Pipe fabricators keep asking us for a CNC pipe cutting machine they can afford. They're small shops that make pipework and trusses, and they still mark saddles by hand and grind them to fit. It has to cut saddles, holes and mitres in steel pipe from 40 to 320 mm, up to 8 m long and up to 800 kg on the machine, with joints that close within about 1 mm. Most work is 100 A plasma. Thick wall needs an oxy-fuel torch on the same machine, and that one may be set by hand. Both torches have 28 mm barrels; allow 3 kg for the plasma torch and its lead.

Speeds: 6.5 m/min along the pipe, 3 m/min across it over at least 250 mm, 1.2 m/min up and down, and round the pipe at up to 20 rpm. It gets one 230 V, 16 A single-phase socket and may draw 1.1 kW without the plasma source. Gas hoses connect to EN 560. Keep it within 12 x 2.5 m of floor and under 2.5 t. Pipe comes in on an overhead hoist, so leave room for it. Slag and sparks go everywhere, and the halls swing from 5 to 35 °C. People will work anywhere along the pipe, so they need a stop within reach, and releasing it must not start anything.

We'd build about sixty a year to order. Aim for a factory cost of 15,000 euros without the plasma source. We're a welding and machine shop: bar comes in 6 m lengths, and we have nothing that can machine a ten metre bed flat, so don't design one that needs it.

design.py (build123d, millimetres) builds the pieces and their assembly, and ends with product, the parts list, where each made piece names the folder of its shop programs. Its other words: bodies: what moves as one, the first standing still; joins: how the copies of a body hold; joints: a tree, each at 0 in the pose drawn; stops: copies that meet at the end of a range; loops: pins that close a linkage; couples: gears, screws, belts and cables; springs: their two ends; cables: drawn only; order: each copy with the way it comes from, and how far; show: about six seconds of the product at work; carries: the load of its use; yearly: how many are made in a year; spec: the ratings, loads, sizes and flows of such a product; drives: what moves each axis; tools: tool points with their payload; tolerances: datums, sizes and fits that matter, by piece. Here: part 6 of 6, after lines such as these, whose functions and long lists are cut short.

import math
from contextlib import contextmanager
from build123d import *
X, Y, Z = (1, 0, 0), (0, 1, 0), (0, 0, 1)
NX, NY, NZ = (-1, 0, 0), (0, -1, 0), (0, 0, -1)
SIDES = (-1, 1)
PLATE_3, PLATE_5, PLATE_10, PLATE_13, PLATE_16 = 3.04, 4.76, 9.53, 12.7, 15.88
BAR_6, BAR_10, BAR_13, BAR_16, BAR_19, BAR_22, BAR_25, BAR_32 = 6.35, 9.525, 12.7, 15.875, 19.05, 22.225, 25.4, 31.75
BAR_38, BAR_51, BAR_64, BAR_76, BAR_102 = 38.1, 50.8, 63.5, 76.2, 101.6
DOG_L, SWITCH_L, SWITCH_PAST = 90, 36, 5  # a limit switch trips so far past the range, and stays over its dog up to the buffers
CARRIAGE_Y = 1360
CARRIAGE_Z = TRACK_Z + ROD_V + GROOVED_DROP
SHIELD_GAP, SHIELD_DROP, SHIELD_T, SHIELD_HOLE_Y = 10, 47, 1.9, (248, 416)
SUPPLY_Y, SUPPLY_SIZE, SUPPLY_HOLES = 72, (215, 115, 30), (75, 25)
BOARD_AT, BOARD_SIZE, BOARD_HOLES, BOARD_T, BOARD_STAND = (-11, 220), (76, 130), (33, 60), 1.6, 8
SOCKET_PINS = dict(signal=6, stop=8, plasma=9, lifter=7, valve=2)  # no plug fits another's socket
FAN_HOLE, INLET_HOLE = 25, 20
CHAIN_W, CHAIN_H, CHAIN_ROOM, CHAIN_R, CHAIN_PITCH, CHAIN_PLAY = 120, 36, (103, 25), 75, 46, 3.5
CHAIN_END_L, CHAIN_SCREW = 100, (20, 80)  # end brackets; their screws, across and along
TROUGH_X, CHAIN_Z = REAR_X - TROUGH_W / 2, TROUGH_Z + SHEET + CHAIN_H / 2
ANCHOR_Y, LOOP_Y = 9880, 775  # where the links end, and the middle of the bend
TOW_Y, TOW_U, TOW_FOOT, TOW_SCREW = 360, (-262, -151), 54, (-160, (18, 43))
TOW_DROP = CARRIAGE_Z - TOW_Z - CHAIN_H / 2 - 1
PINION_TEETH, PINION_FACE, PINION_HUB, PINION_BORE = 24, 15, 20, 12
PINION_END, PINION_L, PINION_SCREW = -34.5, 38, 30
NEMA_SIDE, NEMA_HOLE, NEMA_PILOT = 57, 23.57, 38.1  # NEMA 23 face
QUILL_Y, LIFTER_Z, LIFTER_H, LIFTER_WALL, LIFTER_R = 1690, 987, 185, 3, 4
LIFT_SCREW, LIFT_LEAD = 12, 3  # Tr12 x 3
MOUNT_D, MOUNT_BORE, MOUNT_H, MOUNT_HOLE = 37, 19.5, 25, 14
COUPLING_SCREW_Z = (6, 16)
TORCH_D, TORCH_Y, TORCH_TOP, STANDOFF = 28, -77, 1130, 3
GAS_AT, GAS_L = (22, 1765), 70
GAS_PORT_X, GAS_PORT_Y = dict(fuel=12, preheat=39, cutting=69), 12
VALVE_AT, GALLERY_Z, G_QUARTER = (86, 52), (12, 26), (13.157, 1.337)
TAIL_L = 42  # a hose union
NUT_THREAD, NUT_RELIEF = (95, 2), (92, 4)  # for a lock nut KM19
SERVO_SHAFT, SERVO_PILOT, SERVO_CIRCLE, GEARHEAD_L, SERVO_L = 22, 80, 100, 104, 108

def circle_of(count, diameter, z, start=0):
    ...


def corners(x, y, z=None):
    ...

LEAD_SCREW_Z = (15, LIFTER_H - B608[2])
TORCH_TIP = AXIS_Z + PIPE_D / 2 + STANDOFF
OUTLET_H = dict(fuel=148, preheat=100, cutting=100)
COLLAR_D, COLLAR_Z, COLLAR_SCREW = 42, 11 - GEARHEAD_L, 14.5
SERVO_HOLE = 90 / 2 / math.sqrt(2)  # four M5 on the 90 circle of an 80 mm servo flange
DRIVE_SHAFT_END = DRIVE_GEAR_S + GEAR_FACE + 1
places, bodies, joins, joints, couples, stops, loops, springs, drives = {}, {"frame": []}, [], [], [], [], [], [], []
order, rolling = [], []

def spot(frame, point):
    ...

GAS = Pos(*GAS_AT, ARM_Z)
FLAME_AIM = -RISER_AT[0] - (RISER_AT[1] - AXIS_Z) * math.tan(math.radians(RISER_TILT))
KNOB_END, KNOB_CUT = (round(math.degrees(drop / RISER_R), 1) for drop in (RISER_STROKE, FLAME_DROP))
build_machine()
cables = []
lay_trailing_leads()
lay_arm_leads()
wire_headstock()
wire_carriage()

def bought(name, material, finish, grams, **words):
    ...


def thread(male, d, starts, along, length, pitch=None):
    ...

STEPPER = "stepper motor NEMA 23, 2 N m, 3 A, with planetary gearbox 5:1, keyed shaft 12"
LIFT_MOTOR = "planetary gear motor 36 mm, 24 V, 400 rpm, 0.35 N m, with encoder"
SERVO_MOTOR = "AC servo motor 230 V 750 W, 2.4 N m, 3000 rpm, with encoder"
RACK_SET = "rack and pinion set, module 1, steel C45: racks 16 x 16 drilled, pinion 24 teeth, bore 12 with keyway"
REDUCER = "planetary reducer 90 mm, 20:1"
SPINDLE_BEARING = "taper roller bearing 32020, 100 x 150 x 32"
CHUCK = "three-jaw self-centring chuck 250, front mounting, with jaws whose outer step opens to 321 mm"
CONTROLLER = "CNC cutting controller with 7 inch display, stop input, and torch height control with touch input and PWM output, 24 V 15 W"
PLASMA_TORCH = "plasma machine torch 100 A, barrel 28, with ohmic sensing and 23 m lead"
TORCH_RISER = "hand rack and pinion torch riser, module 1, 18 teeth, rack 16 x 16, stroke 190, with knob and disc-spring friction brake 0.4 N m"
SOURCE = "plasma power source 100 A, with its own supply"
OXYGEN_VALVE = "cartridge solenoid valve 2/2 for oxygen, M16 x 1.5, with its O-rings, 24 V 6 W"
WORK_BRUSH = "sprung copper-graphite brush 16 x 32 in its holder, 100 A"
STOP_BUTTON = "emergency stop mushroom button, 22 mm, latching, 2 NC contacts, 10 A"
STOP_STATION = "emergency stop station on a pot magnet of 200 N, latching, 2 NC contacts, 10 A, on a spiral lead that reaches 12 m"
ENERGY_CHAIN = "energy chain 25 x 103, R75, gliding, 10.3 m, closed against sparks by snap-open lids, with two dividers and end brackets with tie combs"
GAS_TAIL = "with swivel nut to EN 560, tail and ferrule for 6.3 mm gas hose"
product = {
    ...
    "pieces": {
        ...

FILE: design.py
        "Energy chain upper run": bought(ENERGY_CHAIN, "PA6-GF30", "black plastic", 1500, threads=thread(False, 5, [(side * CHAIN_SCREW[0], CARRIAGE_Y + TOW_Y - LOOP_Y + CHAIN_SCREW[1], CARRIAGE_Z - TOW_DROP - CHAIN_Z - CHAIN_R) for side in SIDES], NZ, 7)),
        "Buffer": bought("rubber buffer 15 x 15, stud M4", "rubber NR", "black rubber", 6, threads=thread(True, 4, [(0, 0, 0)], NZ, PLATE_5)),
        "Limit switch": bought("inductive proximity switch M8 x 1, 24 V, extended range 4 mm", "brass", "nickel", 15, threads=thread(True, 8, [(0, 0, 2)], Z, SWITCH_L - 4, 1)),
        "Switch nut": {"bought": "ISO4035 M8x1"},
        "Stepper motor": bought(STEPPER, "steel", "black paint", 1860, threads=thread(False, 5, corners(NEMA_HOLE, NEMA_HOLE, 0), Z, 10)),
        "Stepper shaft": bought(STEPPER, "steel", "steel", 55),
        "Pinion key": bought("parallel key DIN6885 A 4 x 4 x 25, steel C45", "steel C45", "steel", 3),
        "Swing screw, thread lock": bought("shoulder screw 8 x 12, M6, ISO 7379, 12.9", "alloy steel 12.9", "blackened steel", 14, threads=thread(True, 6, [(0, 0, -2.7)], NZ, 8.3)),
        "Foot screw, thread lock": bought("shoulder screw 10 x 10, M8, ISO 7379, 12.9", "alloy steel 12.9", "blackened steel", 20, threads=thread(True, 8, [(0, 0, -2.7)], NZ, 10.3)),
        "Power supply": bought("enclosed power supply 24 V 200 W, 8.8 A, 215 x 115 x 30", "aluminium", "aluminium", 660, threads=thread(False, 4, corners(*SUPPLY_HOLES, 0), Z, 4)),
        "Stepper driver": bought("stepper driver module, 20 to 50 V, 4.2 A, step and direction", "aluminium", "black paint", 270),
        "Safety relay": bought("safety relay 24 V 2 W, two channels, monitored manual reset, 3 force-guided NO contacts of 8 A at 24 V DC, with screw feet", "PA6", "yellow plastic", 200),
        "Plasma interface": bought("plasma interface module 24 V 2 W: isolated arc voltage divider 50:1 for 400 V, ohmic touch sensing, arc established", "aluminium", "black paint", 180),
        "Board standoff": bought("brass board spacer M3 x 8, male and female", "brass", "brass", 2, threads=thread(True, 3, [(0, 0, 0)], NZ, 6) + thread(False, 3, [(0, 0, BOARD_STAND)], NZ, 6)),
        "Shield spacer": bought("brass hexagon spacer M4 x 10, tapped through", "brass", "nickel", 2.5, threads=thread(False, 4, [(0, 0, 0)], Z, SHIELD_GAP)),
        "Fan": bought("axial fan 60 x 60 x 25, 24 V 2 W, 38 m3/h, with M4 inserts", "PBT", "black plastic", 60, threads=thread(False, 4, corners(FAN_HOLE, FAN_HOLE, 0), Z, 25)),
        "Mains inlet": bought("IEC appliance inlet with switch, fuse and filter, C14, 10 A, screwed", "PA6", "black plastic", 60),
        "Mains plug": bought("IEC connector C13, 10 A, locking", "PVC", "black plastic", 30),
        **{f"{lead.capitalize()} socket": bought(f"screw-lock panel socket GX16, {pins} pins, keyed, 125 V, 5 A", "zinc", "nickel", 11, threads=thread(True, 16, [(0, 0, 0)], Z, 11.5, 1)) for lead, pins in SOCKET_PINS.items()},
        "Socket nut": bought("hex lock nut M16x1, 19 across flats, 2.5 high", "brass", "nickel", 2, threads=thread(False, 16, [(0, 0, 0)], Z, 2.5, 1)),
        **{f"{lead.capitalize()} plug": bought(f"screw-lock cable plug GX16, {pins} pins, keyed", "zinc", "nickel", 18, threads=thread(False, 16, [(0, 0, 0)], Z, 6, 1)) for lead, pins in SOCKET_PINS.items()},
        "Stop button": bought(STOP_BUTTON, "PA6", "yellow plastic", 40, threads=thread(True, 22, [(0, 0, -0.5)], NZ, 12.5, 1.5)),
        "Stop button head": bought(STOP_BUTTON, "PA6", "red plastic", 14),
        "Stop button ring": bought("fixing ring M22 x 1.5", "PA6", "black plastic", 2, threads=thread(False, 22, [(0, 0, 0)], Z, 6, 1.5)),
        "Reset button": bought("push button, 22 mm, flush, blue, 1 NO contact, 10 A", "PA6", "blue plastic", 35, threads=thread(True, 22, [(0, 0, -0.5)], NZ, 12.5, 1.5)),
        "Stop station": bought(STOP_STATION, "PC", "yellow plastic", 260),
        "Stop station head": bought(STOP_STATION, "PA6", "red plastic", 14),
        "Stop station magnet": bought(STOP_STATION, "ferrite magnet", "zinc steel", 100),
        "Controller": bought(CONTROLLER, "aluminium", "aluminium", 1500),
        "Controller keys": bought(CONTROLLER, "PC", "#dfe6ee plastic", 90),
        "Controller face": bought(CONTROLLER, "PC", "#47709f plastic", 40),
        "Controller display": bought(CONTROLLER, "glass", "#101a2c plastic", 120),
        "Lift bearing outer ring": {"bought": "BEARING 608"},
        "Lift bearing inner ring": {"bought": "BEARING 608"},
        "Lead screw": bought("lead screw Tr12 x 3, rolled, with an 8 mm journal", "steel", "steel", 125, threads=thread(True, LIFT_SCREW, [(0, 0, LEAD_SCREW_Z[0])], Z, LEAD_SCREW_Z[1] - LEAD_SCREW_Z[0], LIFT_LEAD)),
        "Lift coupling": bought("flexible shaft coupling 18 x 21, bores 8 and 6", "aluminium", "aluminium", 11, threads=thread(False, 3, [(0, -9, z) for z in COUPLING_SCREW_Z], Y, 6)),
        "Lift motor": bought(LIFT_MOTOR, "steel", "#1f2935 paint", 260, threads=thread(False, 3, [(side * MOUNT_HOLE, 0, 0) for side in SIDES], Z, 7)),
        "Lift motor shaft": bought(LIFT_MOTOR, "steel", "steel", 6),
        "Lift encoder": bought(LIFT_MOTOR, "aluminium", "aluminium", 20),
        "Quill bush": bought("wrapped bush 7/8 x 1 x 3/8 inch, PTFE lined", "bronze", "bronze", 9),
        "Torch barrel": bought(PLASMA_TORCH, "stainless steel", "stainless steel", 700),
        "Torch sleeve": bought(PLASMA_TORCH, "bakelite", "#f0c828 plastic", 90),
        "Torch cup": bought(PLASMA_TORCH, "copper", "black paint", 80),
        "Torch guard": bought(PLASMA_TORCH, "spring steel", "stainless steel", 40),
        "Torch ohmic tab": bought(PLASMA_TORCH, "copper", "red plastic", 2),
        "Flame torch": bought("oxy-fuel machine cutting torch, barrel 28, three hand valves", "brass", "brass", 950),
        "Riser box": bought(TORCH_RISER, "aluminium", "anodised aluminium", 110),
        "Riser rack": bought(TORCH_RISER, "steel C45", "blackened steel", 490, threads=thread(False, 6, [(BAR_22 / 2, 0, 0)], NZ, BAR_16)),
        "Riser knob": bought(TORCH_RISER, "steel C45", "blackened steel", 200),
        "Oxygen hose tail": bought(f"brass nipple G1/4 with bonded seal, oil-free, {GAS_TAIL}", "brass", "brass", 48, threads=thread(True, G_QUARTER[0], [(0, 0, 0)], NZ, 8, G_QUARTER[1])),
        "Fuel hose tail": bought(f"brass nipple G1/4 left-hand with bonded seal, {GAS_TAIL}", "brass", "brass", 48, threads=thread(True, G_QUARTER[0], [(0, 0, 0)], NZ, 8, G_QUARTER[1])),
        "Oxygen union": bought(f"brass bulkhead union G1/4, oil-free, {GAS_TAIL}", "brass", "brass", 62, threads=thread(True, G_QUARTER[0], [(0, 0, 0)], NZ, 22, G_QUARTER[1])),
        "Fuel union": bought(f"brass bulkhead union G1/4 left-hand, {GAS_TAIL}", "brass", "brass", 62, threads=thread(True, G_QUARTER[0], [(0, 0, 0)], NZ, 22, G_QUARTER[1])),
        "Oxygen union nut": bought("brass lock nut G1/4", "brass", "brass", 5, threads=thread(False, G_QUARTER[0], [(0, 0, 0)], Z, 5, G_QUARTER[1])),
        "Fuel union nut": bought("brass lock nut G1/4 left-hand", "brass", "brass", 5, threads=thread(False, G_QUARTER[0], [(0, 0, 0)], Z, 5, G_QUARTER[1])),
        "Fuel arrestor": bought("flashback arrestor with check valve, fuel gas, G1/4 left-hand with bonded seal, swivel tail for 6.3 mm hose", "brass", "brass", 210, threads=thread(True, G_QUARTER[0], [(0, 0, 0)], NZ, 8, G_QUARTER[1])),
        "Oxygen arrestor": bought("flashback arrestor, oxygen, G1/4 with bonded seal, swivel tail for 6.3 mm hose", "brass", "nickel", 130, threads=thread(True, G_QUARTER[0], [(0, 0, 0)], NZ, 8, G_QUARTER[1])),
        "Oxygen valve": bought(OXYGEN_VALVE, "brass", "brass", 90, threads=thread(True, 16, [(0, 0, 0)], NZ, 8, 1.5)),
        "Oxygen valve coil": bought(OXYGEN_VALVE, "PA6", "black plastic", 110),
        "Servo drive": bought("AC servo drive 230 V 750 W, step and direction", "ABS", "#d8d8d4 plastic", 1300),
        "Contactor": bought("contactor 230 V 12 A, coil 24 V, mirror contact, with circuit breaker and terminals", "PA6", "grey plastic", 420),
        "Spindle bearing cup": bought(SPINDLE_BEARING, "bearing steel 100Cr6", "ground steel", 560),
        "Spindle bearing cone": bought(SPINDLE_BEARING, "bearing steel 100Cr6", "ground steel", 1340),
        "Shaft seal": bought("rotary shaft seal 120 x 140 x 12, type A, nbr", "rubber NBR", "black rubber", 75),
        "Spindle nut": bought("bearing lock nut KMK19, M95 x 2, self-locking", "steel", "blackened steel", 660, threads=thread(False, NUT_THREAD[0], [(0, 0, 0)], Z, 17, NUT_THREAD[1])),
        "Spindle key": bought("parallel key DIN6885 A 12 x 8 x 26, steel C45", "steel C45", "steel", 18),
        "Drive key": bought("parallel key DIN6885 A 6 x 6 x 25, steel C45", "steel C45", "steel", 7),
        "Brush holder": bought(WORK_BRUSH, "brass", "brass", 240),
        "Brush": bought(WORK_BRUSH, "copper graphite", "copper", 65),
        "Insulating sleeve": bought("insulating collar sleeve for M5, 7 x 23.5, collar 11", "PA6-GF30", "black plastic", 0.7),
        "Reducer": bought(REDUCER, "steel", "aluminium", 3000, threads=thread(False, 6, circle_of(4, SERVO_CIRCLE, 0, 45), NZ, 14) + thread(False, 5, corners(SERVO_HOLE, SERVO_HOLE, -GEARHEAD_L), Z, 14)),
        "Reducer input": bought(REDUCER, "steel", "steel", 260, threads=thread(False, 5, [(COLLAR_SCREW, -0.75, COLLAR_Z)], NY, 12)),
        "Reducer output": bought(REDUCER, "steel", "steel", 600, threads=thread(False, 8, [(0, 0, DRIVE_SHAFT_END)], NZ, 19)),
        "Servo motor": bought(SERVO_MOTOR, "steel", "black paint", 2600),
        "Servo shaft": bought(SERVO_MOTOR, "steel", "steel", 235),
        "Cable gland": bought("cable gland M20 x 1.5, cable 7 to 13 mm, nylon, IP68", "PA6", "black plastic", 10, threads=thread(True, 20, [(0, 0, 0)], NZ, 9, 1.5)),
        "Gland nut": bought("hex lock nut M20x1.5, 24 across flats, 3 high", "brass", "nickel", 5, threads=thread(False, 20, [(0, 0, 0)], Z, 3, 1.5)),
        "Chuck": bought(CHUCK, "cast iron", "ground steel", 23000),
        "Chuck jaw": bought(CHUCK, "steel", "ground steel", 755),
        "Bearing inner ring": {"bought": "BEARING 6203"},
        "Bearing outer ring": {"bought": "BEARING 6203"},
        "Screw bush": bought("flanged sintered bush 16 x 22 x 16, flange 28 x 3", "sintered bronze", "bronze", 24),
        "Circlip": bought("shaft circlip DIN 471 16 x 1, groove 15.2 x 1.1", "spring steel", "blackened spring steel", 1, flexible=True),
        "Handwheel": bought("spoked handwheel 180, bore 16, with crank handle, plated", "cast iron", "chrome", 1100),
        "Spring pin": bought("spring pin ISO 8752 5 x 28", "spring steel", "blackened spring steel", 3),
        "Plasma source": bought(SOURCE, "steel", "#1d3566 paint", 36000),
        "Plasma source end": bought(SOURCE, "ABS", "black plastic", 900),
        "Sample pipe": bought("steel pipe 127 x 4.5, workpiece", "mild steel S235", "#4a3230 paint", 116000, prop=True),
        "Sample stub": bought("steel pipe 114.3 x 4.5, cut sample, workpiece", "mild steel S235", "#55343a paint", 3300, prop=True),
        "Washer M6": {"bought": "ISO7089 M6"},
        "Washer M8": {"bought": "ISO7089 M8"},
        "Washer M10": {"bought": "ISO7089 M10"},
        "Wide washer M4": bought("wide washer ISO 7093 4.3 x 12 x 1", "steel", "zinc steel", 0.8),
        "Washer M12": {"bought": "ISO7089 M12"},
        "Bumper ring": bought("rubber bump stop ring 7.7 x 12 x 5", "rubber NBR", "black rubber", 0.4),
        "Earth ring terminal": bought("crimp ring terminal M4 for the earth wire, 1.5 mm2", "copper", "tin", 1.2),
        "Wall plug": bought("industrial mains plug IEC 60309, 230 V 16 A, 2P + E", "PA6", "blue plastic", 150),
        "Track rack": bought(RACK_SET, "steel C45", "blackened steel", 1830),
        "Arm rack": bought(RACK_SET, "steel C45", "blackened steel", 700),
        "Rack pinion": bought(RACK_SET, "steel C45", "blackened steel", 74, threads=thread(False, 4, [(0, PINION_HUB / 2, PINION_SCREW)], NY, (PINION_HUB - PINION_BORE) / 2)),
        "Toothed washer M4": bought("toothed lock washer DIN 6797 A 4.3", "spring steel", "zinc steel", 0.15),
        "Grommet 5 mm": bought("rubber sleeve grommet, slit, bore 5, for a hole of 7 in 3 mm sheet", "rubber CR", "black rubber", 0.5),
        "Grommet 7 mm": bought("rubber sleeve grommet, slit, bore 7, for a hole of 9 in 3 mm sheet", "rubber CR", "black rubber", 0.7),
        "Grommet 13 mm": bought("rubber sleeve grommet, slit, bore 13, for a hole of 15 in 3 mm sheet", "rubber CR", "black rubber", 1.3),
        "Grommet 15 mm": bought("rubber sleeve grommet, slit, bore 15, for a hole of 17 in 3 mm sheet", "rubber CR", "black rubber", 1.5),
        "Nut M3": {"bought": "ISO4032 M3"},
        "Nut M4": {"bought": "ISO4032 M4"},
        "Nut M10, thread lock": {"bought": "ISO4032 M10"},
        "Bright screw M5x12": {"bought": "ISO4762 M5x12", "finish": "zinc steel"},
        "Bright screw M5x30": {"bought": "ISO4762 M5x30", "finish": "zinc steel"},
        "Bright screw M5x45": {"bought": "ISO4762 M5x45", "finish": "zinc steel"},
        "Bright screw M8x16": {"bought": "ISO4762 M8x16", "finish": "zinc steel"},
        "Button screw, thread lock, M3x6": {"bought": "ISO7380 M3x6", "finish": "stainless steel"},
        "Button screw, thread lock, M3x8": {"bought": "ISO7380 M3x8", "finish": "stainless steel"},
        "Button screw, thread lock, M4x6": {"bought": "ISO7380 M4x6", "finish": "stainless steel"},
        "Button screw, thread lock, M4x10": {"bought": "ISO7380 M4x10", "finish": "stainless steel"},
        "Button screw, thread lock, M4x16": {"bought": "ISO7380 M4x16", "finish": "stainless steel"},
        "Button screw, thread lock, M5x8": {"bought": "ISO7380 M5x8", "finish": "stainless steel"},
        "Button screw, thread lock, M5x12": {"bought": "ISO7380 M5x12", "finish": "stainless steel"},
        "Button screw, thread lock, M8x20": {"bought": "ISO7380 M8x20", "finish": "stainless steel"},
        "Cap screw M3x40": {"bought": "ISO4762 M3x40", "finish": "blackened steel"},
        "Cap screw M4x12": {"bought": "ISO4762 M4x12", "finish": "blackened steel"},
        "Cap screw M4x16": {"bought": "ISO4762 M4x16", "finish": "blackened steel"},
        "Cap screw M4x30": {"bought": "ISO4762 M4x30", "finish": "blackened steel"},
        "Cap screw M5x16": {"bought": "ISO4762 M5x16", "finish": "blackened steel"},
        "Cap screw M5x20": {"bought": "ISO4762 M5x20", "finish": "blackened steel"},
        "Cap screw M5x25": {"bought": "ISO4762 M5x25", "finish": "blackened steel"},
        "Brush screw, thread lock, M5x35": {"bought": "ISO4762 M5x35", "finish": "blackened steel"},
        "Holder screw, thread lock, M6x70": {"bought": "ISO4762 M6x70", "finish": "blackened steel"},
        "Cap screw M6x16": {"bought": "ISO4762 M6x16", "finish": "blackened steel"},
        "Cap screw M6x25": {"bought": "ISO4762 M6x25", "finish": "blackened steel"},
        "Cap screw M8x20": {"bought": "ISO4762 M8x20", "finish": "blackened steel"},
        "Cap screw M8x25": {"bought": "ISO4762 M8x25", "finish": "blackened steel"},
        "Cap screw M10x30": {"bought": "ISO4762 M10x30", "finish": "blackened steel"},

        "Cap screw M10x35": {"bought": "ISO4762 M10x35", "finish": "blackened steel"},
        "Cap screw M12x30": {"bought": "ISO4762 M12x30", "finish": "blackened steel"},
        "Cap screw M12x90": {"bought": "ISO4762 M12x90", "finish": "blackened steel"},
        "Countersunk screw M5x25": {"bought": "ISO10642 M5x25", "finish": "blackened steel"},
        "Countersunk screw M5x16": {"bought": "ISO10642 M5x16", "finish": "blackened steel"},
        "Countersunk screw M8x40": {"bought": "ISO10642 M8x40", "finish": "blackened steel"},
        "Dark screw M4x6": {"bought": "ISO7380 M4x6", "finish": "blackened steel"},
        "Countersunk screw M6x20": {"bought": "ISO10642 M6x20", "finish": "blackened steel"},
        "Earth screw M4x10": {"bought": "ISO4762 M4x10", "finish": "zinc steel"},
        "Gallery plug, thread sealant for oxygen, M8x6": {"bought": "ISO4026 M8x6", "finish": "stainless steel"},
        "Gear screw, thread lock, M8x20": {"bought": "ISO4762 M8x20", "finish": "blackened steel"},
        "Set screw, thread lock, M3x5": {"bought": "ISO4026 M3x5", "finish": "blackened steel"},
        "Set screw, thread lock, M4x4": {"bought": "ISO4026 M4x4", "finish": "blackened steel"},
        "Spring screw, thread lock, M6x70": {"bought": "ISO4762 M6x70", "finish": "blackened steel"},
        "Stop screw M6x20": {"bought": "ISO4762 M6x20", "finish": "blackened steel"},
    },
    "bodies": bodies,
    "joins": joins,
    "joints": joints,
    "stops": stops,
    "loops": loops,
    "couples": couples,
    "springs": springs,
    "drives": drives,
    "tools": [{"on": "Torch cup-1", "at": [0, QUILL_Y + TORCH_Y, TORCH_TIP], "payload_kg": 3}],
    "cables": cables,
    "order": order,
    "show": [
        {"move": {"lift": 30}, "seconds": 0.3},
        {"move": {"arm": -150, "travel": -400}, "seconds": 0.5},
        {"move": {"arm": 0, "travel": -60}, "seconds": 0.5},
        {"move": {"lift": 0}, "seconds": 0.3},
        {"move": {"chuck": 90, "travel": 0}, "seconds": 0.5, "steady": True},  # a saddle: the torch swings to and fro twice in a turn
        {"move": {"chuck": 180, "travel": -60}, "seconds": 0.5, "steady": True},
        {"move": {"chuck": 270, "travel": 0}, "seconds": 0.5, "steady": True},
        {"move": {"chuck": 360, "travel": -60}, "seconds": 0.5, "steady": True},
        {"move": {"lift": 30, "chuck": 450}, "seconds": 0.3},  # the stub turns out of the arm's way
        {"move": {"travel": 3500, "arm": round(FLAME_AIM, 1)}, "seconds": 1},
        {"move": {"riser knob": KNOB_CUT}, "seconds": 0.4},
        {"move": {"chuck": 810}, "seconds": 1, "steady": True},  # the pipe is cut to length by flame
        {"move": {"riser knob": 0}, "seconds": 0.4},
        {"move": {"travel": 0, "arm": 0}, "seconds": 0.9},
        {"move": {"chuck": 720, "lift": 0}, "seconds": 0.3},
    ],
    "carries": [{"on": [f"Roller-{k}" for k in range(1, 9)], "newtons": 8000}],
    "tolerances": {"together": [["Carriage base", "Arm upright"], ["Lifter tube", "Arm beam"], ["Lifter tube", "Nut bar"]]},
    "spec": {
        "grams": 2000000,
        "volts": 230,
        "watts": 1100,
        "flows": [{"of": medium, "bar": pressure, "in": spot(GAS, (GAS_PORT_X[gas], GAS_L + TAIL_L - 4, GALLERY_Z[0])), "out": spot(GAS, (GAS_PORT_X[gas], GAS_PORT_Y, BAR_38 + OUTLET_H[gas] - 4)), "bore": 4}
                  for gas, medium, pressure in (("fuel", "propane", 1), ("preheat", "oxygen", 8))],
    },
}
